**Kick-off: heavy spraying drone**

Contractors and large farms want to treat fields that are too wet or too steep for a tractor. They need a battery-powered agricultural spraying drone that folds up, rides on a pickup and is ready for the next field within minutes.

**Targets**
- Payload 100 kg. The tank holds 87 litres, because our densest mixes weigh 1.15 kg a litre.
- Take-off mass under 200 kg.
- With rotors turning it fits a 3.6 m square. Folded, it fits 1.5 x 1.4 m and stands no higher than 1.1 m.
- One person folds and unfolds it without tools. It must not start with an arm unlocked.
- If one motor fails, it comes down under control.
- It sprays up to 25 litres a minute. Drops are about 100 µm at 5 litres a minute, and no coarser than 400 µm at full rate.
- It flies planned routes low over crops, by day and night, on uneven ground.

**Battery.** It takes our fleet pack: 52 V, 41 Ah, 14.7 kg, body 300 x 166 x 278 mm, rated 650 A and 1,200 A for 10 s. One pack must last for a full tank sprayed at full rate plus a minute of transit.

**Environment.** Pesticide, liquid fertiliser, dust and a hose-down every evening. It lands on rough headlands with a full tank.

**Production.** 20,000 a year, at a middle price: cost matters, but a drone that stands idle in the season costs the customer more. We are a farm machinery maker. Our moulding shop runs no solid section thicker than about 7 mm, and final assembly is by hand with simple jigs.

The designer's answer:

**Lifting 175 kg inside 3.6 m**

I budget 75 kg for the aircraft with its battery, so it takes off at 175 kg. Four lifting points then carry 429 N each.

Four single rotors could be 1.75 m across inside the square. Each would need 429 N x 8.5 m/s = 3.7 kW ideally, or about 5.0 kW at 73 % efficiency. That is the most frugal layout, but one dead motor leaves a corner with no lift. Eight separate rotors on a ring shrink to 1.05 m, sweep 6.9 m² and need eight folding arms. I choose four arms with a rotor above and one below: 1,575 mm across, 7.8 m² in all, four folds. Each pair needs 429 N x 9.5 m/s / 0.73 = 5.6 kW, 2.8 kW a shaft. That is about a tenth more power than the single rotors, and I pay it for the second motor.

At 1,600 rpm, 2.8 kW is 17 N m. A direct-drive outrunner of 155 x 16 mm with 60 rpm per volt is rated 18 N m and 30 N m at peak, so it needs no gearbox. It gives 0.16 N m per ampere, and the controller's limit of 190 A a phase therefore matches the peak. For gusts I size each arm for 790 N, at about 2,150 rpm. That would take about 31 N m, just over the motors' peak, and leave latches, brackets and blades too little in hand, so the controllers cap the rotors at 2,000 rpm. An arm then gives 684 N at most, with about 27 N m a motor.

The motors stand 1,630 mm apart across the aircraft, which leaves 55 mm between neighbouring tips. The two rotor planes lie 260 mm apart.

Each rotor has two blades that swing on M8 bolts and fold over the arm. At peak speed a blade pulls 0.35 kg x 0.35 m x (209/s)² = 5.4 kN on its bush. Blades are moulded in PA6-GF30 at 320,000 a year. The 13 mm neck exceeds our section limit, so I flute it from below and core the eye from above. The clamps that hold them are forged 6061.

**A fold that carries 415 N m**

If the arms hinged at the frame and lay along its sides, the folded aircraft would be about 1.8 m long. So a fixed stub leaves each corner, and the arm folds 365 mm (front) or 476 mm (rear) out from the bracket. The front arms swing back 150°. The rear ones swing forward 138.5° and snap into clips on the front arms, so each pair holds itself.

The thrust I size for bends the joint with 790 N x 0.525 m = 415 N m. A threaded collar would hold that, but it clogs with dried spray and doesn't show whether it is tight. I use a 12 mm hinge pin on one side and an over-centre cam lever on the other. The lever pulls with 5.9 kN, and the pin answers with as much. Together they press 11.8 kN on faces that reach 37 mm from the axis, and tilting those open takes about 437 N m. If the pin alone took the moment over its lugs, 64 mm apart, it would carry 6.5 kN, or 57 MPa of shear. Lever, pin and cam seat are hardened stainless 420. A sprung catch guards each lever and an inductive switch reads it; the motors start only when all four read shut.

The worst tube section is where a rear stub leaves its bracket: 790 N x 0.929 m = 734 N m, or 143 MPa in a 60 x 2 mm tube. Aluminium would tire at that and weigh more, so the tubes are bought carbon fibre with a glass ply outside that keeps carbon off the castings.

The frame is a rectangle of extruded box beams, 25 x 72 mm, with cast corner brackets. Their shelves end in an arc of 54 mm radius that runs out into both wings, where a plain corner would concentrate the arm's moment. Bond and dowels carry that moment, and the screws clamp.

**Power out to the arms**

In hover the aircraft draws about 475 A. Two copper bars of 96 mm² in front of the battery socket feed both ways, so each half carries about 2.5 A/mm². With the controllers in the nose, six phase leads would cross every fold. I put one twin controller on each arm, in the rotors' wash, and only plus, minus and CAN pass through the joint. They make two loose turns in the stub, which pay out 120 mm when the arm folds.

The pack slides down behind the nose into a well in the tank, near the rotors' centre, so its mass hardly shifts the balance. Moulded guides lead it onto the contacts and a turn catch keeps it there.

**From tank to drops**

The tank stands on the landing frame's crossbars through four load cells, which weigh the liquid. On the ground its weight goes into the legs without passing the arm frame. It is rotomoulded HDPE, 4.5 mm thick. Blow moulding is quicker, but would thin the wall round the deep battery well. Twenty thousand a year is 80 tanks a working day, so we need several moulds. Neck ring, feet, pump housings and drain bosses are HDPE too, and are spin-welded on.

Fixed nozzles would need 25 times the pressure to go from 5 to 25 litres a minute, and their drops would follow the flow. A spinning disc sets drop size by its speed. I use two, 80 mm across, sized for 15 litres a minute each. At that flow and 3,100 rpm a disc needs 0.25 kg/s x 325/s x (0.04 m)² = 0.13 N m with water, its motor's rating. Our densest mix reaches that at 13 litres a minute, still above the 12.5 needed. Each has its own pump and flow meter. In use the discs stand 1.83 m apart, wider than the folded limit, so their lances swing in along the landing frame.

**Making and assembling**

Brackets, forks, sleeves, motor mounts and controller cases are needed in tens of thousands, so they are die-cast A380 with 0.5° of draft or more and a few tenths of a millimetre left on machined seats. Most load-bearing plastics are glass-filled nylon, and covers are ASA for the sun. The hoops are bent 6061 tube. Radars, cameras, lamps, satellite antennas, pump and disc motors and flow meters are bought.

Frame corners are bonded in a jig, and the dowels' holes are reamed through bracket and beam together. Each latch is set before its fork goes on the stub. A jig holds the fork and pulls the motor mount up until the joint carries 437 N m, less what the arm's own weight takes off. The stud is tightened a twelfth of a turn at a time, which takes up 0.025 mm, until the joint's lower edge still grips a strip of 0.01 mm foil under that load. A latch that is adjusted in service is set the same way, with its fork held, so that the bracket isn't loaded. Tank, crossbars and hoops form the lower half; the frame comes down on it, then arms, lances, nose and covers. Blades, battery and its catch go on last. In the field a rotor's blades come off with two bolts, and a pump's motor and impeller with four screws. Motor bases have drains, and the controllers have gaskets.

**Where it stands against the brief**

- Tank: 87 litres, met; with water that is only 87 kg. Payload of 100 kg: to be tested. The liquid lies 100 mm behind the rotors' centre, so a full tank loads the rear motors up to 7 % more. That takes all of their 18 N m, and slightly more at 180 kg, until some liquid is gone; heating is to be tested, and if it is too much, the motors need longer stators.
- Take-off mass: met, with 200 kg as the limit. The budget is 175 kg, but my parts add up to about 77 kg before the harness, so I expect nearer 180 kg and a few per cent more current.
- Rotor square: met, 3.21 x 3.24 m. Folded: met, about 1.34 x 1.23 m and 975 mm high, against 1.5 x 1.4 x 1.1 m.
- Folding without tools: met, by hand levers and clips. By one person within minutes: not shown. At a friction of 0.15 a shut cam resists opening with 5.9 kN x (0.15 x (13.9 + 6) mm + 0.65 mm past centre) = 21 N m, about 230 N at the lever's end; if that proves too hard, the lever must grow. Start interlock: the switches are there; to be tested with the flight software.
- One motor out: to be tested. Its partner is sized for 395 N, and gives 342 N under the speed cap below, less than the 429 N of a full load, so a heavy aircraft may sink. The flight software therefore eases the opposite arm, raises the other two and lands at once. The worst case is a rear motor lost at 180 kg with a full tank: 342 N there, 283 N opposite, 541 N on the other front arm and 600 N on the other rear one make 1,766 N, the full weight, but 600 N takes about 24 N m a motor, above the rated 18. The other pairs must also run unevenly to cancel the lone rotor's 27 N m of yaw. How long the windings bear this must be worked out before release.
- Flow and drops: to be tested. I estimate 80 µm up to 6 litres a minute and 350 µm at 30.
- Battery: it fits as drawn, with 5 mm round it in the tank's well; what moulding tolerance and a full tank's bulging walls leave of that is still to be calculated. 41 Ah / 475 A gives 5.2 minutes at a steady 175 kg, against 4.5 needed; to be confirmed in flight.
- Route flying by day and night over uneven ground, washing, chemicals and rough landings: to be tested. First the flight computer's case needs a seal, which isn't in the model yet, and the crossbars a stress sum at their seats' holes.
- Moulding limit: the blades are cored to suit it, and are about 6.9 mm thick beyond the flutes, against 7. Price: not costed.

Three margins would be too thin to fly on at 2,150 rpm. The latches would hold only 5 % more than the arm's moment, and only if they are set right. I estimate 153 MPa in the rear brackets at 790 N, close to the casting's yield. Moist blades may twist up from about 2,300 rpm, only 7 % above that speed. So the controllers cap the rotors at 2,000 rpm: an arm's peak falls to 790 N x (2,000/2,150)² = 684 N, the latches then hold 22 % more than its moment, the brackets see 132 MPa and the blades keep 15 %. That leaves less thrust for gusts, and each latch's pull is gauged in its jig when it is set, because the switch can't feel it. All three margins need tests before we cut tools, and I have yet to work out the brackets' fatigue life and what cold and wear take from the latches' pull.

In the model that follows, the rotors run to 2,000 rpm at most. The latches' setting and the shared lift after a motor failure have no shape in it. I hold back its release until the cap, the setting and the shared lift have passed their tests.

design.py (build123d, millimetres) builds the pieces and their assembly, and ends with product, the parts list, where each made piece names the folder of its shop programs. Its other words: bodies: what moves as one, the first standing still; joins: how the copies of a body hold; joints: a tree, each at 0 in the pose drawn; stops: copies that meet at the end of a range; cables: drawn only; order: each copy with the way it comes from, and how far; show: about six seconds of the product at work; limbs: a latch, tab or flap that bends as part of its piece; carries: the load of its use; yearly: how many are made in a year; spec: the ratings, loads, sizes and flows of such a product; drives: what moves each axis; tools: tool points with their payload; balances: it walks, flies, swims or balances; tolerances: datums, sizes and fits that matter, by piece. Part 1 of 5:

FILE: design.py
"""Folding coaxial spraying drone: four arms, eight rotors, a tank of 87 litres and two atomisers on folding lances."""

import functools
import math

from build123d import *


DRAFT = 1  # usual draft of mouldings and die castings, degrees
SHUT_OFF = 3.5  # lean of the faces on which a mould's halves shut, degrees
COVE, RIB_COVE = 1.4, 1.1  # radii of the mouldings' inside corners and of their ribs' roots
STOCK = 0.4  # left on cast faces that are machined
RIM_BREAK = (0.4, 0.8)  # chamfer on the motors' turned rims, across and along
CLEAR = {3: 3.4, 4: 4.5, 5: 5.5, 6: 6.6, 8: 9}  # clearance holes, ISO 273 medium
PITCH = {3: 0.5, 4: 0.7, 5: 0.8, 6: 1, 8: 1.25}
PILOT = {2.9: 2.3, 4.2: 3.3}  # for tapping screws

# Motor: z = 0 is the face that seats on the mount, +z points away from the arm
MOTOR_D, LID_D, MOTOR_H, LID_T = 172, 178, 58, 3
SPIGOT_D, SPIGOT_L, SPIGOT_WALL = 68, 24, 4
SPIGOT_SCREW_Z, SPIGOT_SCREWS = -17, (45, 135, 225, 315)
BASE_PLATE, BASE_RIM_H, BASE_FINS = (0.6, 3.4), 12, 60
SHAFT_D, BEARING_D, BEARING_W = 17, 35, 10  # bearings 6003, ISO 15
SHAFT_FIT, BELL_BORE, BEARING_SEAT = SHAFT_D + 0.01, SHAFT_D - 0.04, BEARING_D - 0.012  # m5, T7 and M7
BEARING_Z = (-10, 24)
HUB_D, SHOULDER_D = 43, 31
BASE_DRAIN_D, BASE_DRAIN_R = 4, 46  # one in each pocket between the spokes, outside the mount
STATOR_D, STATOR_BORE, STATOR_H, STATOR_Z, STATOR_SLOTS, POLES = 155, 104, 16, 20, 36, 42
MAGNET_RING_D, MAGNET_RING_H, AIR_GAP, COIL_END = 166, 20, 0.7, 4.5
SKIRT_Z, VENT_Z, VENT_W, VENT_FLOOR_D, VANES = 14, (43.5, 49), 3.15, 162, 12
VANE_POST_R = 76.5  # outside the coils, each vane runs on down to the magnet ring and carries the skirt
SHAFT_HEAD = (24, 3)  # also the pilot of the blade clamp
CLIP_GROOVE, CLIP_SLOT, CLIP_T = 16.2, 1.1, 1  # circlip 17 x 1, DIN 471
SHAFT_END = BEARING_Z[0] - 4
BELL_BOSS_Z = 44

# Rotor: the blades lie between two clamp plates on the bell
ROTOR_D, PIVOT_R = 1575, 50
CLAMP_SCREWS = [(x, y) for x in (-22, 22) for y in (-14, 14)]
CLAMP_T, CLAMP_PAD, CLAMP_END_D, TOP_PLATE_T = 6, 12, 42, 8
ROOT_D, ROOT_T, BUSH_D, WASHER_D, WASHER_T = 44, 14, 12, 34, 1
BLADE_Z = MOTOR_H + CLAMP_PAD + WASHER_T + ROOT_T / 2
WAVE_GAP = 0.6  # of the wave washer that brakes each blade
BUSH_L = ROOT_T + 2 * WASHER_T + WAVE_GAP
TOP_PLATE_Z = MOTOR_H + CLAMP_PAD + BUSH_L
BLADE_L = ROTOR_D / 2 - PIVOT_R
# along the blade, leading edge, trailing edge, pitch angle, thickness, height of the chord
BLADE_ROWS = [(10, 17, -17, 0, 13, -4.5), (45, 21, -21, 2, 13, -4.5), (80, 24, -31, 9, 12, -4), (120, 31, -58, 16, 9.5, -3), (165, 34, -66, 18, 6.8, -3),
              (260, 32, -61, 15, 6.7, -4), (400, 27, -50, 12, 6.5, -10), (550, 21, -39, 9.5, 5.9, -17), (680, 14, -30, 8, 3.9, -24), (BLADE_L, 5, -25, 7, 2.6, -27)]
# the thick neck is fluted from below, along its leading edge, so that it cools evenly: each flute's place, start and end
BLADE_FLUTES = [(11, 18, 156), (2.5, 20.5, 160), (-6, 19.5, 160), (-13.5, 16, 160), (-21, 52, 154), (-29, 80, 146), (-37, 98, 138)]
FLUTE_W, FLUTE_ANGLE, BLADE_SKIN = 4, 4.5, 5
# the eye is cored from above by slots along the span, so that its walls and floor run unbroken into the neck: each pair's inner side, start and end
EYE_SLOTS, EYE_SLOT_W, EYE_FLOOR = [(10.8, -14, 14), (2.4, 8, 18.5), (2.4, -18.5, -8)], 4.8, 3.5
EYE_RAMP = 1  # outside its washer, the eye's underside rises to meet the neck without a step
BLADE_EDGE = 1  # the trailing edge's land
BLADE_TOE = 3  # folded, the tips of a pair come together
# where the folded blades point, upper and lower rotor of each arm
HEADINGS = [(127, 137), (53, 47), (250, 231), (317, 320)]

# Layout: the nose points to -y; "front" and "rear" sizes stand in that order
FRONT, REAR = 0, 1
MOTOR_X, MOTOR_Y, ARM_Z = 815, 833, 717
ARM_ANGLE = (44, 50)
CORNERS = [(1, FRONT), (-1, FRONT), (1, REAR), (-1, REAR)]  # side and end of the four arms

# Frame: box beams with a thick outer wall for the screws, tied by four corner brackets
FRAME_X, FRAME_Y = 200, (-241, 89)
BEAM_W, BEAM_H, BEAM_WALL, BEAM_SCREW_WALL = 25, 72, 4.5, 10
FRAME_TOP, FRAME_BOTTOM = ARM_Z + BEAM_H / 2, ARM_Z - BEAM_H / 2
SIDE_BEAM_Y, CROSS_BEAM_X = (-178, 32), 133
CORNER_T, CORNER_BACK, CORNER_SHELF, CORNER_WING, CORNER_SOCKET, CORNER_SEAT, CORNER_PORT = 7, 6, 3.5, 71, 72, 3, 57
CORNER_SWEEP = 54  # radius of the shelves' inner edge, which runs out into both wings without a notch
FRAME_SCREW, FRAME_HOLE = 8, 8.4
# each wing is bonded to its beam and located by two dowels; these carry the arm's moment, and the screws only clamp
# the dowels' holes are reamed through wing and beam together, with the bonded frame still clamped in its jig
DOWEL, SIDE_DOWELS, CROSS_DOWELS = (8, 16), [(23, -23), (-23, 23)], [(101, -26), (101, 26)]
BEAM_LEADS, BEAM_BUSH = [(7, 709), (7, 721), (4, 731), (3, 700)], (1.5, 4.5)  # leads in a side beam: diameter, height; their bush's flange and plug
CORNER_REACH = (365, 476)  # from the bracket's face to the fold
CROSS_SCREWS = [(x, z) for x in (84, 118) for z in (-22, 22)]

# Arm: x = 0 where fork and sleeve abut, +y toward the hinge
ARM_L, TUBE_D, TUBE_WALL, SOCKET_D, BOND = 525, 60, 2, 67, 0.1
TUBE_BOND = 0.3  # glass beads in the epoxy keep this gap, and a glass ply on each tube keeps its carbon off the castings
FORK_L, FORK_SEAT, CHEEK_IN, LUG_OUT = 180, -95, 28.25, 36.1
FORK_ROWS = [(-FORK_L, 21, 35.5), (-150, 31, 36.5), (-115, 45, 37.5), (-70, 46, 37.5), (-35, 41, 37.5), (0, 40, 37.2)]  # along, half width, half height
HINGE, HINGE_D, KNUCKLE_R, KNUCKLE_H, FOLD = (-13, 48), 12, 11.5, 26, 150
SLEEVE_L, SLEEVE_SEAT, FLANGE_D = 75, 5, 78
LATCH_Y, LINK_X, CAM_X, LATCH_PIN_D, LATCH_W = -48, 13, -58, 12, 11
CAM_R, CAM_THROW, CAM_OVER, LEVER_L, STUD_AF = 11.5, 2.5, 15, 92, 7  # shut, the cam stands 15 degrees past centre
CAM_SEAT_T, CAM_SEAT_LIP, CAM_SEAT_PEGS = 3, 0.8, [(-41.5, -16), (-41.5, 16)]  # the hardened plate under the cam
SAFETY_SCREW, SAFETY_T, SAFETY_ROOT, SAFETY_HOOK, SAFETY_BARB = (-105, -38.5), 2.5, -100, (-148, -136), 3  # the lever's safety catch
LATCH_SENSOR_AT, LATCH_SENSOR_PITCH, LATCH_SENSOR = (-87, -7.5), 1, (8, 18, 1.5)  # along, height; pitch; thread, length, gap to the shut lever
STUD_D, STUD_PITCHES = 5, {"link": 0.8, "cam": 0.5}  # a turn of the stud sets the latch by their difference
ARM_LEADS = [(7, -4.5, -8), (7, 4.5, 1), (4, 0, 10)]  # plus, minus and CAN in the arm: diameter, across, height
MOUNT_H, MOUNT_AF, MOUNT_SOCKET, MOUNT_SEAT = 52, 78, -135, -42
RIVET_X = {"corner": 46, "fork": -152, "sleeve": 52, "mount": -95}
CLIP_X, CLIP_W, CLIP_SCREW, REAR_FOLD = 243, 22, -40, 138.5  # the rear arms fold beside the front ones, into their clips
HORN_ROOT, HORN_GAP, HORN_T, HORN_BARB, HORN_L = 26, 57, 3, (74, 2.5), 87  # barb: where it starts, and its height
KEEPER_T, KEEPER_H, KEEPER_CHEEKS, KEEPER_REACH = 3.5, 68, (-17.5, 9.5), 67  # on the motor mount, for the clip's horns
ESC_X, ESC_Z, ESC_CASE, ESC_PORT, TUBE_PORT = 338, 37.5, (160, 78, 23), -59, 28
ESC_EARS = [(x, y) for x in (-30, 38) for y in (-45.5, 45.5)]
ESC_BOARD, ESC_BOARD_T = (150, 68), 2
ESC_POSTS = [(x, way * y) for x, y in ((-70.5, 29.5), (-13, 18.3), (70.5, 29.5)) for way in (-1, 1)]  # at the corners, and beside the supply terminals
ESC_BRIDGES, ESC_PHASE_AT, ESC_SUPPLY_AT, ESC_CAN_X = (6, 30, 54), (-6, 6.6), (-14, 7.2), -68  # half bridges, each one's terminal, supply terminals, CAN plug
PHASE_TERMINAL, SUPPLY_TERMINAL, TERMINAL_H = (4, 9), (6, 12), 7  # thread and width
PHASE_D, PHASE_TURNS, PHASE_LANES = 5.5, (40, 25, 0), (27, 18.5, ESC_PHASE_AT[1])  # leads of 10 mm2: how their lugs point, and where they leave the case
CASE_WALL, EAR_H, FIN_H, PAD_T, BOARD_T, TRAY_T, STRAP_W, STRAP_GAP, STRAP_FOOT = 2.5, 8, 9, 2.5, 1.6, 2.5, 16, 0.4, 5.5
CASE_GAP, CASE_GASKET_T, PAD_FREE = 1, 1.5, 3  # gasket and thermal pads are squeezed by 0.5

# Landing frame: two flat hoops that lean in
FOOT_X, LEAN, LEG_D, LEG_WALL, LEG_BEND = 360, 13, 28, 2, 84
LEG_Y, RAKE = (-146, 0), (-13.5, 37)  # at the height of the arms
SKID_Z, SKID_RISE, LEG_TOP_Z = 78, (25, 15), 661
LEG_SOCKET_D, LEG_SOCKET_L, FLANGE_T, LEG_SCREWS = 35, 85, 5, [(a, b) for a in (-18, 18) for b in (-15, 15)]
BAR_Z, BAR_D, BAR_WALL, BAR_GAP = (399, 355), 22, 3, 18
TEE_SPAN, TEE_REACH, TEE_RIVET, BAR_BOLT_AT = (-42, 24), 62, 12, 40
SLEEVE_Y, SLEEVE_Z, GUARD_L = (10, 280), 338, 64
SEAT_X, SEAT_H, CELL_H, FOOT_H = (124, 176), 15, 12, 10
CELL_D, CELL_STUD, FOOT_D = 22, (8, 8), 28
LEDGE_Z = [z + SEAT_H + CELL_H + FOOT_H for z in BAR_Z]
RADAR_SCREWS_X = ((0, 40), (-45, 45))

# Lances and atomisers: x runs from the hinge to the atomiser
LANCE_AT, LANCE_L, LANCE_D, LANCE_WALL, LANCE_BEND, LANCE_SWING = (334, 281, 355), 607, 22, 2, 66, 106
EYE_R, EYE_H, EYE_PIN_D, STOP_R, STOP_D, LANCE_SEAT, KNUCKLE_L = 20, 13.5, 8, 16.5, 6, 32, 74
LUG_R, LUG_T, LUG_RIBS, SHIM_T, DISC_SPRING = 16, 9, (-5.2, 14.2), 0.5, (8.2, 16, 0.9, 1)  # the springs as fitted, 1.25 high when free
LANCE_RIVET, LANCE_PORT, METER_X, PORT_HOLE = 55, 100, (150, 190), 8
RING_DROP, NECK_ANGLE, NECK_Z, NECK_L, NECK_PEG, TUBE_END = 103, 43, 24, 88, 66, 42
CAN_D, RING_D, RING_H, SHELL_WALL, DISC_D, DISC_Z = 58, 64, 12, 2.5, 80, -44
SPIN_MOTOR, SPIN_SHAFT, FEED_Z, MOTOR_SCREW_R = (42, 40), 5, -17, 12.5
FEED_AT, FEED_BEND, FEED_MOUTH, FEED_REACH = (7.5, 7.3), 12, DISC_Z + 5.5, 50  # the feed tube passes beside a screw and turns down beside the disc's hub

# Tank
TANK_WALL, TANK_BLEND, TANK_PARTING, KEEL_Z, KEEL_Y = 4.5, 5, 480, 140, 248
NECK_Y, NECK_D, NECK_TOP, FILLER_LID = 312, 188, 757, (197, 26)
NECK_RING_D, NECK_RING_H, NECK_SPIGOT = 185, 22, 12
LID_LUGS, LUG_DEPTH, LUG_ARCS, LUG_Z, LUG_RAMP = 6, 3, (25, 12, 3), (-6, -11), 2.5  # the lid's bayonet; arcs: ramp, lid's lug, stop
WELL_DRAIN_D, DRAIN_Y, DRAIN_D, DRAIN_H = 24, 190, 20, 14
NECK_END = NECK_TOP - NECK_RING_H
PORT_D, PORT_H, STRAINER_T, STRAINER_LEDGE, GASKET_T = 52, 24, 1, 3, 3
PUMP_X, PUMP_Z, PUMP_INLET, VOLUTE_D, VOLUTE_H, PUMP_SCREW_R, OUTLET_Y = 128, 180, 22, 56, 24, 34, 19
PUMP_TAIL, NUT_END = 13, 6.5  # for a hose of 12; the M4 ends of the motors' shafts

# Nose
COVER_WALL, NOSE_X, NOSE_TOP, NOSE_NOTCH, NOSE_REAR, CHEEK_SLOPE = 2.5, 192, 792, (-256, 754), -157, 1.25
CREASE, BROW = (46, -400, 727), (82, -355, 783)
RADAR_Y, RADAR_D, RADAR_H, RADAR_BASE_H = -266, (116, 102), 183, 16
RADAR_SCREWS, RADAR_PORT, DOME_SCREWS = [(-32, 8), (32, 8), (0, -33)], (-23, -23), (90, 210, 330)
SCAN_MOTOR, SCAN_Z, ANTENNA = (40, 18), 8, (78, 6, 130)
POST_AT, POST_D, POST_TOP, WHIP_AT = (166, -186), 54, 806, (118, -204)
BRACKET, BRACKET_SCREWS = (90, 70, 5), [(-28, 735), (28, 735)]
DECK_T, DECK_SCREWS, BULKHEAD_SCREWS = 3, [(x, FRAME_Y[0] + 15) for x in (-100, -45, 45, 100)], [(-100, -147), (100, -147)]
COVER_SCREW, SHOULDER_SCREW, CHIN_VENT = (146, 668), (124, -166), (73, 668)
LENS_D, LENS_Z, LENSES = 12, 165, (228, 312)  # the two fisheye cameras in the radar's dome
COMPUTER_Y, COMPUTER_CASE, COMPUTER_EARS = -300, (116, 72, 22), [(x, y) for x in (-65.5, 65.5) for y in (-18, 18)]
COMPUTER_BOARD, COMPUTER_POSTS = (106, 62), [(x, y) for x in (-48, 48) for y in (-26, 26)]
CAMERA_Y, CAMERA_SCREWS_X, SOCKET_Y, SOCKET_SCREWS_X, SOCKET_H = -322, (-20, 20), -133, (-32, 32), 31
BUS_Y, BUS, BUS_LIFT, BUS_SCREWS_X, TERMINAL_X, TONGUE_SCREWS_X = (-198, -174), (180, 16, 6), 11, (-56, 56), 82, (14, 32)
FUSE_Y, FUSE_BOX, FUSE_EAR, FUSE_SCREWS_X = sum(BUS_Y) / 2, (50, 44, 24), 4, (-32, 32)
TONGUE_H, TONGUE, SOCKET_COLLAR = 7, (34, 4), (88, 11, 27)  # the socket's two tongues over the bus bars, and its collar in the bulkhead
CONTACTS_X, CONTACT, SOCKET_PILOT = (5, 11, 17, 23, 29), (2, 20, 14), (39, 8, 22)  # five blades a pole; two pilots: where, diameter, height
RADIO_AT, RADIO, RADIO_SCREWS_Y = (-95, -283), (30, 44, 40), (-14, 14)
SIDE_COVER_Y, SIDE_COVER_L, SIDE_COVER_X, SIDE_SCREWS, BUMPERS, BUMPER_Z = -64, 180, 236, (-45, 45), (-60, 60), 741
BATTERY_Y, BATTERY, BATTERY_Z, GUIDE_Z, GUIDE_SCREWS = -25, (300, 166, 278), 467, (655, 727), (-38, 38)
GUIDE_SCREW_Z, FUNNEL, BATTERY_CHAMFER = 700, (7, 14), 10  # lead-ins of guides and pack
CATCH_Y, CATCH_H, CATCH_SCREWS_X = FRAME_Y[REAR] - 15, 7, (-18, 18)  # the battery's turn catch


def tan(degrees):
    return math.tan(math.radians(degrees))


def polar(r, degrees):
    return r * math.cos(math.radians(degrees)), r * math.sin(math.radians(degrees))


def level(z, way=1):
    """A sketch plane at that height; way = -1 faces down, with x kept and y reversed."""
    return Plane((0, 0, z), x_dir=(1, 0, 0), z_dir=(0, 0, way))


def outline(points, radius=0):
    """A polygon as a face in XY; a third number on a point rounds that corner by itself."""
    clockwise = sum(a[0] * b[1] - a[1] * b[0] for a, b in zip(points, [*points[1:], points[0]])) < 0
    face = Face(Wire.make_polygon([(p[0], p[1], 0) for p in points[::-1 if clockwise else 1]]))
    for p in points:
        if r := p[2] if len(p) > 2 else radius:
            face = face.fillet_2d(r, [face.vertices().sort_by_distance((p[0], p[1], 0))[0]])
    return face if face.normal_at().Z > 0 else -face


def oblong(x0, x1, y0, y1, radius=0):
    return outline([(x0, y0), (x1, y0), (x1, y1), (x0, y1)], radius)


def hexagon(across):
    return outline([polar(across / math.sqrt(3), 60 * k) for k in range(6)])


def both_sides(half):
    """An outline from its points at +x, mirrored about x = 0."""
    return [*half, *((-p[0], *p[1:]) for p in reversed(half) if p[0])]


def pad(face, plane, height, draft=0, mode=Mode.ADD):
    """Extrudes an outline from a plane, with draft."""
    return extrude(plane.location * face, height, dir=plane.z_dir, taper=draft, mode=mode)


def pocket(face, plane, depth, draft=0):
    return pad(face, plane, depth, draft, Mode.SUBTRACT)


def turned(profile, at=Plane.XY, mode=Mode.ADD):
    """Revolves an outline of (radius, z) about the z axis of a plane."""
    return revolve(at.location * Plane.XZ.location * outline(profile), Axis(at.origin, at.z_dir), mode=mode)


def cone(d, start, end, draft=0):
    """A round solid from one point to another, d across at the start."""
    way = Vector(end) - Vector(start)
    plane = Plane(start, z_dir=way)
    if draft:
        return Solid.make_cone(d / 2, d / 2 - way.length * tan(draft), way.length, plane)
    return Solid.make_cylinder(d / 2, way.length, plane)


def boss(d, start, end, draft=0):
    add(cone(d, start, end, draft))


def bore(d, start, end, draft=0):
    add(cone(d, start, end, draft), mode=Mode.SUBTRACT)


def drilled(holes):
    """Cuts a list of holes, each (diameter, mouth, direction, depth[, how it is finished])."""
    add([cone(d, at, Vector(at) + Vector(way).normalized() * depth) for d, at, way, depth, *_ in holes], mode=Mode.SUBTRACT)


def blend(builder, radius):
    """Rounds the seam that the last feature left."""
    fillet(sorted(builder.edges(Select.NEW), key=lambda edge: [round(v, 1) for v in edge @ 0.5]), radius)


def cove(builder, z, radius):
    """Rounds the roots of all that stands on the faces at that height."""
    floors = [face for face in builder.faces().filter_by(Plane.XY) if abs(face.center().Z - z) < 0.01]
    fillet([edge for floor in floors for wire in floor.inner_wires() or floor.wires() for edge in wire.edges()], radius)


def around(solid, count, first=0):
    """Copies of a solid at even steps about z."""
    return [Rot(0, 0, first + 360 * k / count) * solid for k in range(count)]


def prism(face, plane, height, draft=0):
    """A drafted extrusion as a loose solid, for patterns."""
    return pad(face, plane, height, draft, Mode.PRIVATE).solid()


def smooth(rows, places):
    """Rows at the given places, on curves through the given rows that never overshoot them."""
    rates = [[(v - u) / (b[0] - a[0]) for u, v in zip(a, b)] for a, b in zip(rows, rows[1:])]
    slopes = [rates[0], *([2 * p * q / (p + q) if p * q > 0 else 0 for p, q in zip(a, b)] for a, b in zip(rates, rates[1:])), rates[-1]]
    out = []
    for x in places:
        k = max(i for i, row in enumerate(rows[:-1]) if row[0] <= x)
        h = rows[k + 1][0] - rows[k][0]
        t = (x - rows[k][0]) / h
        out.append([(1 + 2 * t) * (1 - t) ** 2 * a + t * (1 - t) ** 2 * h * p + t * t * (3 - 2 * t) * b + t * t * (t - 1) * h * q
                    for a, b, p, q in zip(rows[k], rows[k + 1], slopes[k], slopes[k + 1])])
    return out


UP, DOWN = (0, 0, 1), (0, 0, -1)


# ---------------------------------------------------------------- motors and rotors

SPIGOT_HOLES = [(5, (*polar(SPIGOT_D / 2, a), SPIGOT_SCREW_Z), (*polar(-1, a), 0), 13, "tap") for a in SPIGOT_SCREWS]
RING_TOP = STATOR_Z + (STATOR_H + MAGNET_RING_H) / 2
BELL_HOLES = [(5, (x, y, MOTOR_H), DOWN, MOTOR_H - BELL_BOSS_Z, "tap") for x, y in CLAMP_SCREWS]


def rim_profile(r, under, top):
    """A turned rim with both its edges broken, as (radius, z) from the top down."""
    across, along = RIM_BREAK
    return [(r - across, top), (r, top - along), (r, under + along), (r - across, under)]


def motor_base_casting():
    under, top = BASE_PLATE
    rim, seat, spigot, hub = MOTOR_D / 2, STATOR_BORE / 2, SPIGOT_D / 2, HUB_D / 2
    race, shoulder = BEARING_D / 2 - STOCK, SHOULDER_D / 2
    low, high = BEARING_Z[0], BEARING_Z[1] + BEARING_W
    with BuildPart() as base:
        turned([(race, low), (hub - 0.3, low), (hub, under), (spigot - SPIGOT_WALL, under), (spigot - SPIGOT_WALL + 0.6, -SPIGOT_L),
                (spigot + 0.3, -SPIGOT_L), (spigot + 0.6, -STOCK), (spigot + 7, -STOCK), (spigot + 8, under), (rim + 1.3, under), (rim + 1.3, top),
                (rim - 2.5, top), (rim - 2.8, BASE_RIM_H), (rim - 5, BASE_RIM_H), (rim - 5.5, top),
                (seat + 2.4, top), (seat + 2, STATOR_Z + STOCK), (seat + 0.55, STATOR_Z + STOCK), (seat + 0.3, STATOR_Z + STATOR_H),
                (seat - 2.4, STATOR_Z + STATOR_H), (seat - 3, top), (hub + 0.4, top), (hub - 0.2, high),
                (race, high), (race - 0.2, BEARING_Z[1] + STOCK), (shoulder + 0.3, BEARING_Z[1] + STOCK), (shoulder - 0.2, -STOCK), (race - 0.2, -STOCK)])
        add(around(prism(oblong(rim - 4, rim + 0.5, -1.4, 1.4), level(top), BASE_RIM_H - top - 0.6, 2), BASE_FINS, 3))  # cooling fins
        add(around(prism(oblong(hub - 2, seat - 1, -1.6, 1.6), level(top), 22, 1.5), 6))  # spokes of the stator seat
        add(around(prism(oblong(hub + 1.5, spigot - 2, -4, 4, 1.5), level(under, -1), SPIGOT_L - 1, DRAFT), 4, SPIGOT_SCREWS[0]))  # screw pads
        window = outline([(58, -17), (73, -23), (77, 0, 0), (73, 23), (58, 17)], 4)
        add(around(prism(window, level(under), top - under, -3), 6), mode=Mode.SUBTRACT)  # air inlets; the phase leads pass one
        add(around(cone(BASE_DRAIN_D, (BASE_DRAIN_R, 0, under), (BASE_DRAIN_R, 0, top), -6), 6, 30), mode=Mode.SUBTRACT)  # drains
    return base.part


def make_motor_base():
    rim, seat, spigot, race = MOTOR_D / 2, STATOR_BORE / 2 - 0.02, SPIGOT_D / 2 - 0.02, BEARING_SEAT / 2
    low, high, top = BEARING_Z[0], BEARING_Z[1] + BEARING_W, STATOR_Z + STATOR_H
    with BuildPart() as base:
        add(motor_base_casting())
        turned([(spigot - 1, -SPIGOT_L), (spigot + 9, -SPIGOT_L), (spigot + 9, 0), (spigot, 0), (spigot, 1 - SPIGOT_L)], mode=Mode.SUBTRACT)
        turned([(seat, STATOR_Z), (seat + 4, STATOR_Z), (seat + 4, top), (seat - 0.6, top), (seat, top - 0.6)], mode=Mode.SUBTRACT)
        turned([*rim_profile(rim + 1, *BASE_PLATE), (rim + 3, BASE_PLATE[0]), (rim + 3, BASE_PLATE[1])], mode=Mode.SUBTRACT)
        turned([(0, low), (race + 0.5, low), (race, low + 0.5), (race, 0), (0, 0)], mode=Mode.SUBTRACT)
        turned([(0, high), (race + 0.5, high), (race, high - 0.5), (race, BEARING_Z[1]), (0, BEARING_Z[1])], mode=Mode.SUBTRACT)
        drilled(SPIGOT_HOLES)
    return base.part


def motor_bell_casting():
    rim, ring, roof, nose = MOTOR_D / 2, MAGNET_RING_D / 2, MOTOR_H - LID_T, BEARING_Z[1] + BEARING_W
    hole = SHAFT_D / 2 - STOCK
    with BuildPart() as bell:
        turned([(hole - 0.3, MOTOR_H + STOCK), (36, MOTOR_H + STOCK), (37, MOTOR_H), (LID_D / 2 + 0.3, MOTOR_H), (LID_D / 2 + 0.3, roof), (rim, roof),
                (rim - 0.45, SKIRT_Z), (ring - 0.3, SKIRT_Z), (ring - 0.85, roof),
                (13.5, roof), (13, nose + 3), (11.2, nose + 1.5), (11, nose - STOCK), (hole + 0.1, nose - STOCK)])
        add(around(prism(oblong(60, ring, -2.2, 2.2), level(roof, -1), roof - VENT_Z[0] + 1, 2), VANES, 15))  # fan vanes, which bridge the vents
        add(around(prism(oblong(VANE_POST_R, ring, -3, 3), level(roof, -1), roof - RING_TOP + STOCK, 2), VANES, 15))
        add(around(prism(oblong(12, 62, -1.5, 1.5), level(roof, -1), 7, 2), 4, 75))
        for x, y in CLAMP_SCREWS:
            boss(10, (x, y, roof), (x, y, BELL_BOSS_Z), 2)
    return bell.part


def make_motor_bell():
    ring, hole, nose = MAGNET_RING_D / 2 + 0.05, BELL_BORE / 2, BEARING_Z[1] + BEARING_W
    with BuildPart() as bell:
        add(motor_bell_casting())
        turned([(0, MOTOR_H), *rim_profile(LID_D / 2, MOTOR_H - LID_T, MOTOR_H), (95, MOTOR_H - LID_T), (95, 60), (0, 60)], mode=Mode.SUBTRACT)
        turned([(0, SKIRT_Z), (ring + 0.6, SKIRT_Z), (ring, SKIRT_Z + 0.6), (ring, RING_TOP), (70, RING_TOP), (70, nose),
                (hole, nose), (hole, MOTOR_H - 0.5), (hole + 0.5, MOTOR_H), (0, MOTOR_H)], mode=Mode.SUBTRACT)
        for z in VENT_Z:
            turned([(VENT_FLOOR_D / 2, z), (88, z), (88, z + VENT_W), (VENT_FLOOR_D / 2, z + VENT_W)], mode=Mode.SUBTRACT)
        drilled(BELL_HOLES)
    return bell.part


def make_motor_shaft():
    r, head, groove = SHAFT_FIT / 2, SHAFT_HEAD[0] / 2 - 0.02, BEARING_Z[0]
    top = MOTOR_H + SHAFT_HEAD[1]
    with BuildPart() as shaft:
        turned([(0, SHAFT_END), (r - 0.8, SHAFT_END), (r, SHAFT_END + 0.8), (r, groove - CLIP_SLOT), (CLIP_GROOVE / 2, groove - CLIP_SLOT),
                (CLIP_GROOVE / 2, groove), (r, groove), (r, MOTOR_H), (head, MOTOR_H), (head, top - 0.5), (head - 0.5, top), (0, top)])
    return shaft.part


def make_stator():
    """The lamination stack with a coil on each of its teeth."""
    with BuildPart() as stator:
        with BuildSketch(level(STATOR_Z)):
            Circle(STATOR_D / 2)
            Circle(STATOR_BORE / 2, mode=Mode.SUBTRACT)
            with PolarLocations(STATOR_D / 2, STATOR_SLOTS):
                Rectangle(4, 3, mode=Mode.SUBTRACT)  # slot mouths
        extrude(amount=STATOR_H)
        coil = prism(outline([(59, -4.4), (75, -5.8), (75, 5.8), (59, 4.4)]), level(STATOR_Z - COIL_END), STATOR_H + 2 * COIL_END)
        add(around(coil, STATOR_SLOTS, 180 / STATOR_SLOTS))
    return stator.part


def make_magnet_ring():
    inner = STATOR_D / 2 + AIR_GAP
    with BuildPart() as ring:
        with BuildSketch(level(STATOR_Z + (STATOR_H - MAGNET_RING_H) / 2)):
            Circle(MAGNET_RING_D / 2)
            Circle(inner, mode=Mode.SUBTRACT)
            with PolarLocations(inner, POLES):
                Rectangle(5, 1.6, mode=Mode.SUBTRACT)  # gaps between the magnets
        extrude(amount=MAGNET_RING_H)
    return ring.part


def make_ring(bore_d, outside, height):
    """Washers, bushes, tubes and bearing rings, standing on z = 0."""
    with BuildPart() as ring:
        with BuildSketch():
            Circle(outside / 2)
            Circle(bore_d / 2, mode=Mode.SUBTRACT)
        extrude(amount=height)
    return ring.part


def make_circlip(groove):
    inner = groove / 2
    ear = 0.2 * groove
    with BuildPart() as ring:
        with BuildSketch():
            with Locations((0, 0.45)):
                Circle(inner + 1.8)
            with Locations((-ear, -0.6 * inner), (ear, -0.6 * inner)):
                Rectangle(3.4, inner + 1, align=(Align.CENTER, Align.MAX))
            Circle(inner + 3.7, mode=Mode.INTERSECT)
            Circle(inner, mode=Mode.SUBTRACT)
            Rectangle(2 * ear - 3.4, groove, align=(Align.CENTER, Align.MAX), mode=Mode.SUBTRACT)
            with Locations((-ear, -inner - 1.5), (ear, -inner - 1.5)):
                Circle(0.85, mode=Mode.SUBTRACT)
        extrude(amount=CLIP_T)
    return ring.part


FORGE_STOCK, FORGE_DRAFT = 0.8, 5
PIVOTS = [(0, -PIVOT_R), (0, PIVOT_R)]


def clamp_outline(waist):
    with BuildSketch() as flat:
        with Locations(*PIVOTS):
            Circle(CLAMP_END_D / 2)
        Rectangle(waist, 2 * PIVOT_R)
        fillet(flat.vertices().filter_by(lambda v: abs(v.Y) < PIVOT_R), 12)
    return flat.face()


def blade_clamp_forging():
    with BuildPart() as clamp:
        under = level(-FORGE_STOCK)
        pad(clamp_outline(34), under, CLAMP_T + 2 * FORGE_STOCK, FORGE_DRAFT)
        pad(oblong(-30, 30, -22, 22, 8), under, CLAMP_T + 2 * FORGE_STOCK, FORGE_DRAFT)
        for x, y in PIVOTS:
            boss(WASHER_D + 3, (x, y, CLAMP_T), (x, y, CLAMP_PAD + FORGE_STOCK), 8)
    return clamp.part


def make_blade_clamp():
    with BuildPart() as clamp:
        add(blade_clamp_forging())
        split(bisect_by=level(0))
        split(bisect_by=level(CLAMP_PAD, -1))
        drilled([(SHAFT_HEAD[0], (0, 0, 0), UP, CLAMP_PAD), *((8, (x, y, 0), UP, CLAMP_PAD) for x, y in PIVOTS)])
        drilled([hole for x, y in CLAMP_SCREWS for hole in ((CLEAR[5], (x, y, 0), UP, CLAMP_T), (10, (x, y, CLAMP_T), UP, 2))])
    return clamp.part


def clamp_plate_forging():
    with BuildPart() as plate:
        pad(clamp_outline(22), level(-FORGE_STOCK), TOP_PLATE_T + FORGE_STOCK, FORGE_DRAFT)
        pocket(oblong(-6, 6, -27, 27, 4), level(TOP_PLATE_T, -1), 3, 12)
        for x, y in PIVOTS:
            turned([(10.5, TOP_PLATE_T), (11.3, TOP_PLATE_T - 2.5), (15.7, TOP_PLATE_T - 2.5), (16.5, TOP_PLATE_T)], Plane((x, y, 0)), Mode.SUBTRACT)
    return plate.part


def make_clamp_plate():
    with BuildPart() as plate:
        add(clamp_plate_forging())
        split(bisect_by=level(0))
        drilled([(8.2, (x, y, 0), UP, TOP_PLATE_T) for x, y in PIVOTS])
    return plate.part


def blade_stations():
    first = BLADE_ROWS[0][0]
    return smooth(BLADE_ROWS, [*(first + (BLADE_L - first) * (k / 30) ** 1.35 for k in range(30)), BLADE_L])


def aerofoil_point(row, u, share):
    """At u of the chord, on the back (share 0.85) or the flat face (-0.15) of a section that is sheared to its pitch angle."""
    x, lead, trail, angle, thick, height = row
    y = lead + (trail - lead) * u
    depth = 2.6 * math.sqrt(u) * (1 - u) * (thick - BLADE_EDGE / 2)
    return Vector(x, y, height + y * tan(angle) + share * depth + math.copysign(BLADE_EDGE / 2, share) * math.sqrt(u))


def aerofoil(*row):
    steps = [(k / 8) ** 2 for k in range(9)]
    points = [*(aerofoil_point(row, u, 0.85) for u in steps[::-1]), *(aerofoil_point(row, u, -0.15) for u in steps[1:])]
    return Wire([Edge.make_spline(points, parameters=list(range(len(points)))), Edge.make_line(points[-1], points[0])])


def flute(across, start, end):
    """A drafted slot whose floor follows the blade's back."""
    sections = []
    for row in smooth(BLADE_ROWS, [start - 4 + (end - start + 8) * k / 7 for k in range(8)]):
        x, lead, trail = row[:3]
        sides = [across + x * tan(FLUTE_ANGLE) + way * (FLUTE_W / 2 + 0.3) for way in (-1, 1)]
        floor = [aerofoil_point(row, (lead - y) / (lead - trail), 0.85) - Vector(0, 0, BLADE_SKIN) for y in sides]
        sections.append(Wire.make_polygon([*floor, (x, sides[1], -25), (x, sides[0], -25)]))
    slot = Rot(0, 0, FLUTE_ANGLE) * oblong(start, end, across - FLUTE_W / 2, across + FLUTE_W / 2, 1.4)
    return (prism(slot, level(-16), 28, 0.7) & Solid.make_loft(sections, ruled=True)).solid()


@functools.cache
def make_blade_ccw():
    """Pivot at the origin, span along +x, leading edge toward +y."""
    with BuildPart() as blade:
        loft([Face(aerofoil(*row)) for row in blade_stations()])
        r, t = ROOT_D / 2, ROOT_T / 2
        turned([(BUSH_D / 2 + 0.1, -t), (WASHER_D / 2, -t), (r - 0.1, EYE_RAMP - t), (r, BLADE_ROWS[0][5]), (r - 0.15, t), (BUSH_D / 2 + 0.1, t)])
        for side, start, end in EYE_SLOTS:
            for way in (1, -1):
                pocket(oblong(start, end, way * side, way * (side + EYE_SLOT_W), 2), level(t, -1), ROOT_T - EYE_FLOOR, 0.6)
        floors = blade.faces().filter_by(Plane.XY).filter_by(lambda face: abs(face.center().Z + t - EYE_FLOOR) < 0.01)
        fillet(floors.edges(), 1)
        add([flute(*row) for row in BLADE_FLUTES], mode=Mode.SUBTRACT)
    return blade.part


def make_blade_cw():
    with BuildPart() as blade:
        add(mirror(make_blade_ccw(), Plane.XZ, mode=Mode.PRIVATE))
    return blade.part


# ---------------------------------------------------------------- arms

ALONG_X = Plane.YZ  # for outlines that are revolved about the arm
SOCKET_BORE = TUBE_D + TUBE_BOND
RIVET_HOLE = 4.9
CAM_CENTRE = polar(CAM_THROW, -CAM_OVER)
CAM_FACE = CAM_X + CAM_CENTRE[0] + CAM_R  # where the cam bears on its seat


def sideways(y, way):
    """A sketch plane at y that faces +y or -y; its x is the arm's."""
    return Plane((0, y, 0), x_dir=(1, 0, 0), z_dir=(0, way, 0))


def cored_socket(seat, mouth):
    """The as-cast bore of a tube socket as (radius, along), from its seat to its mouth."""
    r = SOCKET_BORE / 2 - 0.3
    return [(r - abs(mouth - seat) * tan(0.5), seat), (r, mouth)]


def arm_rivet(x):
    return RIVET_HOLE, (x, SOCKET_D / 2, 0), (0, -1, 0), 4


def hinge_hole(half, *how):
    return HINGE_D, (*HINGE, half), DOWN, 2 * half, *how


CHEEK_SLOPE_IN, FORK_BAND_Z, SENSOR_BOSS_Y = tan(0.6), 35, -40
SAFETY_TOP = CHEEK_IN - (HINGE[1] + SAFETY_SCREW[1]) * CHEEK_SLOPE_IN  # the cheek's underside at the catch's screw
FORK_HOLES = [hinge_hole(LUG_OUT + 0.2, "ream"), arm_rivet(RIVET_X["fork"]), (CLEAR[4], (*SAFETY_SCREW, FORK_BAND_Z + 0.1), DOWN, FORK_BAND_Z + 0.2 - SAFETY_TOP),
              (LATCH_SENSOR[0], (LATCH_SENSOR_AT[0], SENSOR_BOSS_Y, LATCH_SENSOR_AT[1]), (0, 1, 0), 15, "tap"),
              *((4.1, (CAM_FACE + CAM_SEAT_T + 6.5, y, z), (-1, 0, 0), 7) for y, z in CAM_SEAT_PEGS)]


def fork_casting():
    r, slope = SOCKET_D / 2, CHEEK_SLOPE_IN
    with BuildPart() as fork:
        rows = smooth(FORK_ROWS, [-FORK_L + FORK_L * k / 12 for k in range(13)])
        loft([Plane.YZ.offset(x).location * outline(both_sides([(1.2, h), (0.4 * w, h - 2.1), (w - 2.5, h - 4.2), (w, 30.5), (w, 24)])) for x, w, h in rows])
        with BuildPart():  # hinge lug
            pad(outline([(-62, 0), (-0.2, 0), (-0.8, HINGE[1] + 12.3, 12), (-24, HINGE[1] + 12.3, 10), (-52, 38)]), level(24), 15)
            split(bisect_by=Plane((*HINGE, LUG_OUT), z_dir=(0, -slope, -1)))
        for way in (1, -1):  # a raised band across the cheek, whose flat takes the catch's screw
            band = oblong(SAFETY_SCREW[0] - 6, SAFETY_SCREW[0] + 6, -way * 26, -way * (FORK_BAND_Z - SAFETY_SCREW[1] * slope))
            pad(band, sideways(0, way), 44.5, 0.6)
        mirror(about=Plane.XY)
        root = CHEEK_IN - HINGE[1] * slope
        pocket(outline(both_sides([(0, root), (70, root + 70 * slope), (70, -root - 70 * slope), (0, -root)])), Plane.YZ.offset(-FORK_L - 1), FORK_L + 2)
        turned([(0, -FORK_L), (r, -FORK_L), (r, 0), (0, 0)], ALONG_X)
        face = CAM_FACE + CAM_SEAT_T
        for x0, x1, way, reach in ((-128, -123, -1, -LATCH_Y), (-87, -83, -1, 37), (-128, -123, 1, 38), (-87, -83, 1, 43), (-55, -50, 1, 41)):
            pad(oblong(x0, x1, -30, 30), sideways(15 * way, way), reach - 15, DRAFT)
        boss(14, (LATCH_SENSOR_AT[0], -26, LATCH_SENSOR_AT[1]), (LATCH_SENSOR_AT[0], SENSOR_BOSS_Y, LATCH_SENSOR_AT[1]), DRAFT)
        bore(6.4, (LATCH_SENSOR_AT[0], SENSOR_BOSS_Y, LATCH_SENSOR_AT[1]), (LATCH_SENSOR_AT[0], -32, LATCH_SENSOR_AT[1]), 2)
        pad(oblong(face - (-LATCH_Y - 15) * tan(DRAFT), face + 6, -30, 30), sideways(-15, -1), 40, DRAFT)
        for way in (1, -1):  # the ribs fall away from the cheeks toward the lever
            pocket(outline([(-41, 31 * way), (-46.5, 31 * way), (-70, 31 * way), (-70, 14 * way), (-55, 14 * way)]), Plane.YZ.offset(face - 2), 12)
        for z in (-7.5, 7.5):  # gussets behind that rib
            with BuildPart():
                pad(oblong(face + 3, -8, z - 2.3, z + 2.3), sideways(-25, -1), 30, DRAFT)
                split(bisect_by=Plane((face + 5, -54, 0), z_dir=(-0.7, 1, 0)))
        pocket(oblong(face - 3, face + 12, -4.3, 4.3), sideways(LATCH_Y + STUD_AF / 2 + 0.1, -1), 15, -DRAFT)  # slot for the stud
        turned([(0, -FORK_L), *cored_socket(FORK_SEAT, -FORK_L)[::-1], (28, FORK_SEAT), (28.1, FORK_SEAT + 3), (29.9, FORK_SEAT + 4), (30.8, 0), (0, 0)], ALONG_X, Mode.SUBTRACT)
    return fork.part


def make_fork():
    with BuildPart() as fork:
        add(fork_casting())
        turned([(0, -FORK_L), (SOCKET_BORE / 2 + 0.6, -FORK_L), (SOCKET_BORE / 2, 0.6 - FORK_L), (SOCKET_BORE / 2, FORK_SEAT), (0, FORK_SEAT)], ALONG_X, Mode.SUBTRACT)
        drilled(FORK_HOLES)
    return fork.part


SLEEVE_HOLES = [hinge_hole(KNUCKLE_H, "ream"), (LATCH_PIN_D, (LINK_X, LATCH_Y, LATCH_W), DOWN, 2 * LATCH_W), arm_rivet(RIVET_X["sleeve"])]


def stud_slot():
    """The room for the stud between the sleeve's latch ears."""
    return prism(oblong(-70, -SOCKET_D / 2 - 0.3, -4.7, 4.7), Plane.YZ.offset(-1), 40, 0.6)


def root_sleeve_casting():
    r, (hx, hy) = SOCKET_D / 2, HINGE
    with BuildPart() as sleeve:
        turned([(0, 0), (FLANGE_D / 2, 0), (FLANGE_D / 2, 4.5), (r, 10), (r, SLEEVE_L), (0, SLEEVE_L)], ALONG_X)
        with BuildSketch() as knuckle:
            with Locations(HINGE):
                Circle(KNUCKLE_R)
            add(outline([(hx, hy - 10.5), (0.5, hy - 12), (0.5, 19), (36, 19), (36, 33, 8), (hx + 8, hy + 6)]))
            add(outline([(hx - 0.5, hy + 8), (hx + 6.8, hy + 3), (hx + 7.4, hy + 18.1, 1.2), (hx + 1.9, hy + 18.1, 1.2)]))  # tooth that stops the fold
        with BuildSketch() as ears:
            with Locations((LINK_X, LATCH_Y)):
                Circle(LINK_X - 1.5)
            add(outline([(1.5, LATCH_Y), (LINK_X + 10, LATCH_Y - 5.3), (36, -29), (1.5, -29)]))
        for way in (1, -1):
            extrude(knuckle.face(), KNUCKLE_H, dir=(0, 0, way), taper=0.6)
            extrude(ears.face(), LATCH_W, dir=(0, 0, way), taper=DRAFT)
            bore(HINGE_D - 0.8, (hx, hy, KNUCKLE_H * way), (hx, hy, 0), DRAFT)
            with BuildPart(mode=Mode.SUBTRACT):  # cores the knuckle out
                extrude(Pos(0, 0, 36 * way) * outline([(-3.5, 40.5, 1.5), (6.5, 37.5), (6.5, 20), (31, 20), (31, 30.5, 3), (-2.5, 47.5, 1.5)]), 33, dir=(0, 0, -way), taper=DRAFT)
                bore(SOCKET_D + 0.6, (-20, 0, 0), (SLEEVE_L, 0, 0))
        add(stud_slot(), mode=Mode.SUBTRACT)
        turned([(0, 0), (27.5, 0), (27.2, SLEEVE_SEAT), *cored_socket(SLEEVE_SEAT, SLEEVE_L), (0, SLEEVE_L)], ALONG_X, Mode.SUBTRACT)
    return sleeve.part


def make_root_sleeve():
    with BuildPart() as sleeve:
        add(root_sleeve_casting())
        turned([(0, SLEEVE_L), (SOCKET_BORE / 2 + 0.6, SLEEVE_L), (SOCKET_BORE / 2, SLEEVE_L - 0.6), (SOCKET_BORE / 2, SLEEVE_SEAT), (0, SLEEVE_SEAT)], ALONG_X, Mode.SUBTRACT)
        drilled(SLEEVE_HOLES)
    return sleeve.part


def make_cable_grip():
    """Snaps into the root sleeve, so that folding draws on the leads' slack in the stub and not on the controller."""
    with BuildPart() as grip:
        turned([(0, 0.3), (27.5, 0.3), (27.6, SLEEVE_SEAT), (27.95, SLEEVE_SEAT), (27.9, SLEEVE_SEAT + 1), (27.4, SLEEVE_SEAT + 1.5), (0, SLEEVE_SEAT + 1.5)])
        drilled([(d - 0.2, (x, y, 0), UP, SLEEVE_SEAT + 2) for d, x, y in ARM_LEADS])
        for _, x, y in ARM_LEADS:  # slits, through which the leads are laid in with their lugs on
            pocket(oblong(0, 30, -0.9, 0.9), Plane((x, y, 0), (x, y, 0), UP), SLEEVE_SEAT + 2)
    return grip.part


PIN_GRIP, PIN_FIT, PIN_HEAD, PIN_SHIM, PIN_GROOVE = 2 * LUG_OUT + 0.4, HINGE_D - 0.04, (18, 3.5), 1, 11.5  # groove for a circlip 12 x 1, DIN 471
PIN_L, PIN_SEAT = PIN_GRIP + PIN_SHIM + CLIP_SLOT + 2.5, (HINGE_D + 0.04, 7.5)  # the seat is tight in the upper lug, so that the knuckle turns on the pin


def make_hinge_pin():
    """The head's underside is z = 0."""
    r, head, seat, groove = PIN_FIT / 2, PIN_HEAD[0] / 2, PIN_SEAT[0] / 2, -PIN_GRIP - PIN_SHIM
    with BuildPart() as pin:
        turned([(0, PIN_HEAD[1]), (head - 0.8, PIN_HEAD[1]), (head, PIN_HEAD[1] - 0.8), (head, 0), (seat, 0), (seat, -PIN_SEAT[1]), (r, -PIN_SEAT[1] - 0.3), (r, groove), (PIN_GROOVE / 2, groove),
                (PIN_GROOVE / 2, groove - CLIP_SLOT), (r, groove - CLIP_SLOT), (r, 0.5 - PIN_L), (r - 0.5, -PIN_L), (0, -PIN_L)])
    return pin.part


LATCH_PIN_FIT = LATCH_PIN_D - 0.12
LATCH_PIN_HOLE = [(STUD_D, (-LATCH_PIN_D / 2, 0, 0), (1, 0, 0), LATCH_PIN_D, "tap")]


def make_latch_pin():
    r = LATCH_PIN_FIT / 2
    with BuildPart() as pin:
        turned([(0, -LATCH_W), (r, -LATCH_W), (r, LATCH_W - 0.5), (r - 0.5, LATCH_W), (0, LATCH_W)])
        drilled(LATCH_PIN_HOLE)
    return pin.part


def make_link_pin():
    return make_latch_pin()


def make_cam_pin():
    return make_latch_pin()


STUD_L, STUD_END = LINK_X - CAM_X - LATCH_PIN_D - 4, 12  # the threads leave 2 mm at each end to set the latch's pull


def make_latch_stud():
    with BuildPart() as stud:
        pad(hexagon(STUD_AF), level(-STUD_L / 2), STUD_L)
        boss(STUD_D, (0, 0, -STUD_L / 2 - STUD_END), (0, 0, STUD_L / 2 + STUD_END))
    return stud.part


LEVER_HOLES = [(LATCH_PIN_D, (0, 0, LATCH_W), DOWN, 2 * LATCH_W)]


def lever_channel():
    with BuildPart() as channel:
        pad(outline([(16, 14), (16, -14), (-5.8, -14), (-6.4, -7.6), (3.5 - LEVER_L, -3), (3 - LEVER_L, 14)]), level(-9), 18)
        pad(outline([(-14, -4.15), (14, -4.5), (14, 4.5), (-14, 4.15)]), Plane.YZ.offset(-LEVER_L), LEVER_L + 20, mode=Mode.INTERSECT)
    return channel.part


def latch_lever_casting():
    """The pin is at the origin and the handle points to -x."""
    with BuildPart() as lever:
        with BuildSketch(level(-LATCH_W)):
            with Locations(CAM_CENTRE):
                Circle(CAM_R)
            add(outline([(CAM_CENTRE[0] - 1, CAM_CENTRE[1] - CAM_R + 0.1), (0, CAM_R - 1.2), (-24, 0), (-LEVER_L, 0), (-LEVER_L, -1.4), (1 - LEVER_L, -6.4, 3)]))
        extrude(amount=2 * LATCH_W)
        pad(outline([(-14, 0.4 - LATCH_W), (0, -LATCH_W), (14, 0.4 - LATCH_W), (14, LATCH_W - 0.4), (0, LATCH_W), (-14, LATCH_W - 0.4)]),
            Plane.YZ.offset(-LEVER_L - 1), LEVER_L + 20, mode=Mode.INTERSECT)
        add(lever_channel(), mode=Mode.SUBTRACT)
    return lever.part


def make_latch_lever():
    with BuildPart() as lever:
        add(latch_lever_casting())
        drilled(LEVER_HOLES)
    return lever.part


def make_cam_seat():
    """A hardened plate on the fork's rib: the cam bears on z = 0, and x is the arm's y. Its lip keeps a shut cam from sliding off."""
    # 5.9 kN, which keep the fold shut at peak thrust, press cam and seat with 1200 MPa, half of what first dents them at 48 HRC
    edge, slot = LATCH_Y - 9, LATCH_Y + STUD_AF / 2 + 0.1
    half = [(-37, 21, 2), (-47, 21, 2), (edge + 3, 13), (edge, 13, 1), (edge, 4.3, 1), (slot, 4.3, 1)]
    with BuildPart() as seat:
        pad(outline([*half, *((p[0], -p[1], *p[2:]) for p in half[::-1])]), level(-CAM_SEAT_LIP), CAM_SEAT_LIP + CAM_SEAT_T + 1)
        split(bisect_by=Plane((LATCH_Y, 0, CAM_SEAT_T), z_dir=(-tan(DRAFT), 0, -1)))
        pocket(outline([(edge + 2, -CAM_SEAT_LIP), (edge + 4.5, 0), (-30, 0), (-30, -CAM_SEAT_LIP)]), Plane.XZ.offset(-25), 50)
        for x, y in CAM_SEAT_PEGS:
            boss(4, (x, y, 1), (x, y, CAM_SEAT_T + 4))
    return seat.part


SAFETY_Z = LATCH_W + 0.5
LEVER_BACK = LATCH_Y - 7.6  # at the catch's hook

def make_safety_catch():
    """In the arm's axes. It lies between two ribs of the fork; its tongue snaps over the shut lever, and a thumb pushes it aside."""
    (x, y), (tip, heel), tongue = SAFETY_SCREW, SAFETY_HOOK, LATCH_Y - 1
    with BuildPart() as catch:
        pad(outline([(x - 17.7, -34), (x + 17.7, -34), (x + 17.7, -38), (x + 12, -40), (x + 12, tongue - 10, 3), (heel + 8, tongue - 10, 6), (heel, tongue - 19, 3),
                     (tip, tongue - 19, 3), (tip, tongue, 2), (SAFETY_ROOT, tongue, 1.5), (SAFETY_ROOT, y - 6.5, 1.5), (x - 17.7, y - 6.5, 2)]), level(SAFETY_Z), SAFETY_T)
        boss(9.5, (x, y, SAFETY_Z + SAFETY_T), (x, y, SAFETY_TOP - 0.05), DRAFT)
        pad(oblong(x - 17.5, x + 17.5, -37.4, -35), level(SAFETY_Z + SAFETY_T), SAFETY_TOP - SAFETY_Z - SAFETY_T - 0.1, DRAFT)
        barb = [(LEVER_BACK, SAFETY_Z), (LEVER_BACK, SAFETY_Z - SAFETY_BARB), (LEVER_BACK - 1, SAFETY_Z - SAFETY_BARB), (LEVER_BACK - 7, SAFETY_Z)]
        pad(outline(barb), Plane.YZ.offset(tip), heel - tip)
        bore(PILOT[4.2] + 0.2, (x, y, SAFETY_TOP), (x, y, SAFETY_Z + 2), 0.6)
    return catch.part


def make_latch_sensor():
    """Its face is z = 0."""
    d, length, _ = LATCH_SENSOR
    with BuildPart() as sensor:
        turned([(0, 0), (d / 2 - 0.5, 0), (d / 2, -0.5), (d / 2, -length), (0, -length)])
    return sensor.part


MOUNT_SCREW_Z = MOUNT_H + SPIGOT_SCREW_Z
MOUNT_FACE = MOUNT_AF / 2 - SPIGOT_SCREW_Z * tan(0.5)  # under the motors' screws
MOUNT_HOLES = [*((CLEAR[5], (*polar(MOUNT_FACE + 0.1, a), z), (*polar(-1, a), 0), 6) for a in SPIGOT_SCREWS for z in (MOUNT_SCREW_Z, -MOUNT_SCREW_Z)), arm_rivet(RIVET_X["mount"])]
MOUNT_PASSAGE = [(27, -17), (27.5, MOUNT_SEAT)]


def folded(end, angle):
    """Where the root of a right arm lies when it is folded so far."""
    return fold_frame(1, end).location * Pos(HINGE) * Rot(0, 0, angle) * Pos(HINGE).inverse()


def keeper_plan():
    """On the motor mount: the bar over which the clip's barbs snap, and the two cheeks between which its horns lie."""
    clip = (folded(REAR, REAR_FOLD) * Pos(ARM_L, 0)).inverse() * folded(FRONT, FOLD) * Pos(CLIP_X, 0)
    face, (left, right) = HORN_BARB[0] + 0.4, KEEPER_CHEEKS
    bar = outline([tuple((clip * Pos(x, -y)).position)[:2] for x, y in ((-25, face), (25, face), (25, face - KEEPER_T), (-25, face - KEEPER_T))])
    cheeks = [outline([(x, 34), (x, KEEPER_REACH - 5), (x + 2 * way, KEEPER_REACH), (x + KEEPER_T * way, KEEPER_REACH), (x + KEEPER_T * way, 34)]) for x, way in ((left, -1), (right, 1))]
    return (bar & oblong(left - 2, right + 2, 0, 2 * KEEPER_REACH)).face(), cheeks


def motor_mount_casting():
    """The motors' axis is z; the socket points to -x."""
    r, (bar, cheeks) = SPIGOT_D / 2, keeper_plan()
    with BuildPart() as mount:
        barrel = outline([polar((MOUNT_AF / 2 + MOUNT_H * tan(0.5)) / math.cos(math.pi / 8), 22.5 + 45 * k) for k in range(8)], 14)
        for way in (1, -1):
            extrude(barrel, MOUNT_H + STOCK, dir=(0, 0, way), taper=0.5)
            extrude(bar, HORN_GAP / 2 - 0.5, dir=(0, 0, way), taper=0.7)
            for cheek in cheeks:
                extrude(cheek, KEEPER_H / 2, dir=(0, 0, way), taper=0.7)
        turned([(0, MOUNT_SOCKET), (SOCKET_D / 2, MOUNT_SOCKET), (SOCKET_D / 2, -15), (0, -15)], ALONG_X)
        turned([(0, -MOUNT_H - 1), (r - 0.2, -MOUNT_H - 1), (r - 0.75, 0), (r - 0.2, MOUNT_H + 1), (0, MOUNT_H + 1)], mode=Mode.SUBTRACT)
        turned([(0, MOUNT_PASSAGE[0][1]), *MOUNT_PASSAGE, *cored_socket(MOUNT_SEAT, MOUNT_SOCKET), (0, MOUNT_SOCKET)], ALONG_X, Mode.SUBTRACT)
    return mount.part


def make_motor_mount():
    r, socket = SPIGOT_D / 2, SOCKET_BORE / 2
    with BuildPart() as mount:
        add(motor_mount_casting())
        end = [(50, MOUNT_H + 2), (50, MOUNT_H), (r + 0.6, MOUNT_H), (r, MOUNT_H - 0.6)]
        turned([(0, MOUNT_H + 2), *end, *((a, -z) for a, z in end[::-1]), (0, -MOUNT_H - 2)], mode=Mode.SUBTRACT)
        turned([(0, MOUNT_SOCKET), (socket + 0.6, MOUNT_SOCKET), (socket, MOUNT_SOCKET + 0.6), (socket, MOUNT_SEAT), (0, MOUNT_SEAT)], ALONG_X, Mode.SUBTRACT)
        drilled(MOUNT_HOLES)
    return mount.part


def make_carbon_tube(start, end, rivets, port=None):
    """A bought tube along the arm, drilled with its sockets; rivets: where each lies along the arm."""
    with BuildPart() as tube:
        turned([(TUBE_D / 2 - TUBE_WALL, start), (TUBE_D / 2, start), (TUBE_D / 2, end), (TUBE_D / 2 - TUBE_WALL, end)], ALONG_X)
        drilled([(RIVET_HOLE, (x, -TUBE_D, 0), (0, 1, 0), 2 * TUBE_D) for x in rivets] + ([(TUBE_PORT, (port, 0, 0), UP, TUBE_D)] if port else []))
    return tube.part


def make_stub_tube(end):
    return make_carbon_tube(CORNER_SEAT - CORNER_REACH[end], FORK_SEAT, [RIVET_X["corner"] - CORNER_REACH[end], RIVET_X["fork"]])


def make_arm_tube():
    return make_carbon_tube(SLEEVE_SEAT, ARM_L + MOUNT_SEAT, [RIVET_X["sleeve"], ARM_L + RIVET_X["mount"]], ESC_X + ESC_PORT)


CLIP_JAW = 6.5
CLIP_HOLES = [(CLEAR[4], (CLIP_SCREW, CLIP_JAW, 0), (0, -1, 0), 2 * CLIP_JAW)]


def arm_clip_moulding():
    """A slit collar about z with two horns toward +x."""
    # The barbs snap over the keeper of the folded rear arm with 45 N and let go at 60 N. The horns then lie between the keeper's cheeks,
    # so that the two arms and the frame make a triangle, and the front arm can't swing out either.
    r, inside, (barb, rise) = TUBE_D / 2, HORN_GAP / 2, HORN_BARB
    horn = [(10, inside + HORN_T), (barb, inside + HORN_T, 10), (HORN_L - 1.5, inside + 6.5, 1), (HORN_L, inside + 3, 1), (barb + 4, inside - rise, 1),
            (barb + 3, inside - rise, 1), (barb, inside), (HORN_ROOT - 5, inside, 1.5), (HORN_ROOT - 5, 24)]
    with BuildPart() as clip:
        with BuildSketch() as flat:
            Circle(r + 4)
            add(outline([*horn, *((p[0], -p[1], *p[2:]) for p in horn[::-1])]))
            add(oblong(CLIP_SCREW - 6, -r, -CLIP_JAW, CLIP_JAW, 1.5))
        for way in (1, -1):
            extrude(flat.face(), CLIP_W / 2, dir=(0, 0, way), taper=0.7)
            bore(TUBE_D, (0, 0, 0), (0, 0, CLIP_W * way), -0.7)
            extrude(oblong(CLIP_SCREW - 9, 2 - r, -1.4, 1.4), CLIP_W, dir=(0, 0, way), taper=-0.7, mode=Mode.SUBTRACT)
    return clip.part


def make_arm_clip():
    with BuildPart() as clip:
        add(arm_clip_moulding())
        drilled(CLIP_HOLES)
    return clip.part


# ---------------------------------------------------------------- speed controllers and flight computer

def board_level(size):
    """Height of a board's bare back over the mouth of its case; the parts hang toward the mouth."""
    return size[2] - CASE_WALL - PAD_T


def notch_room(notch):
    return prism(oblong(*notch[:4]), level(0), notch[4], 5)
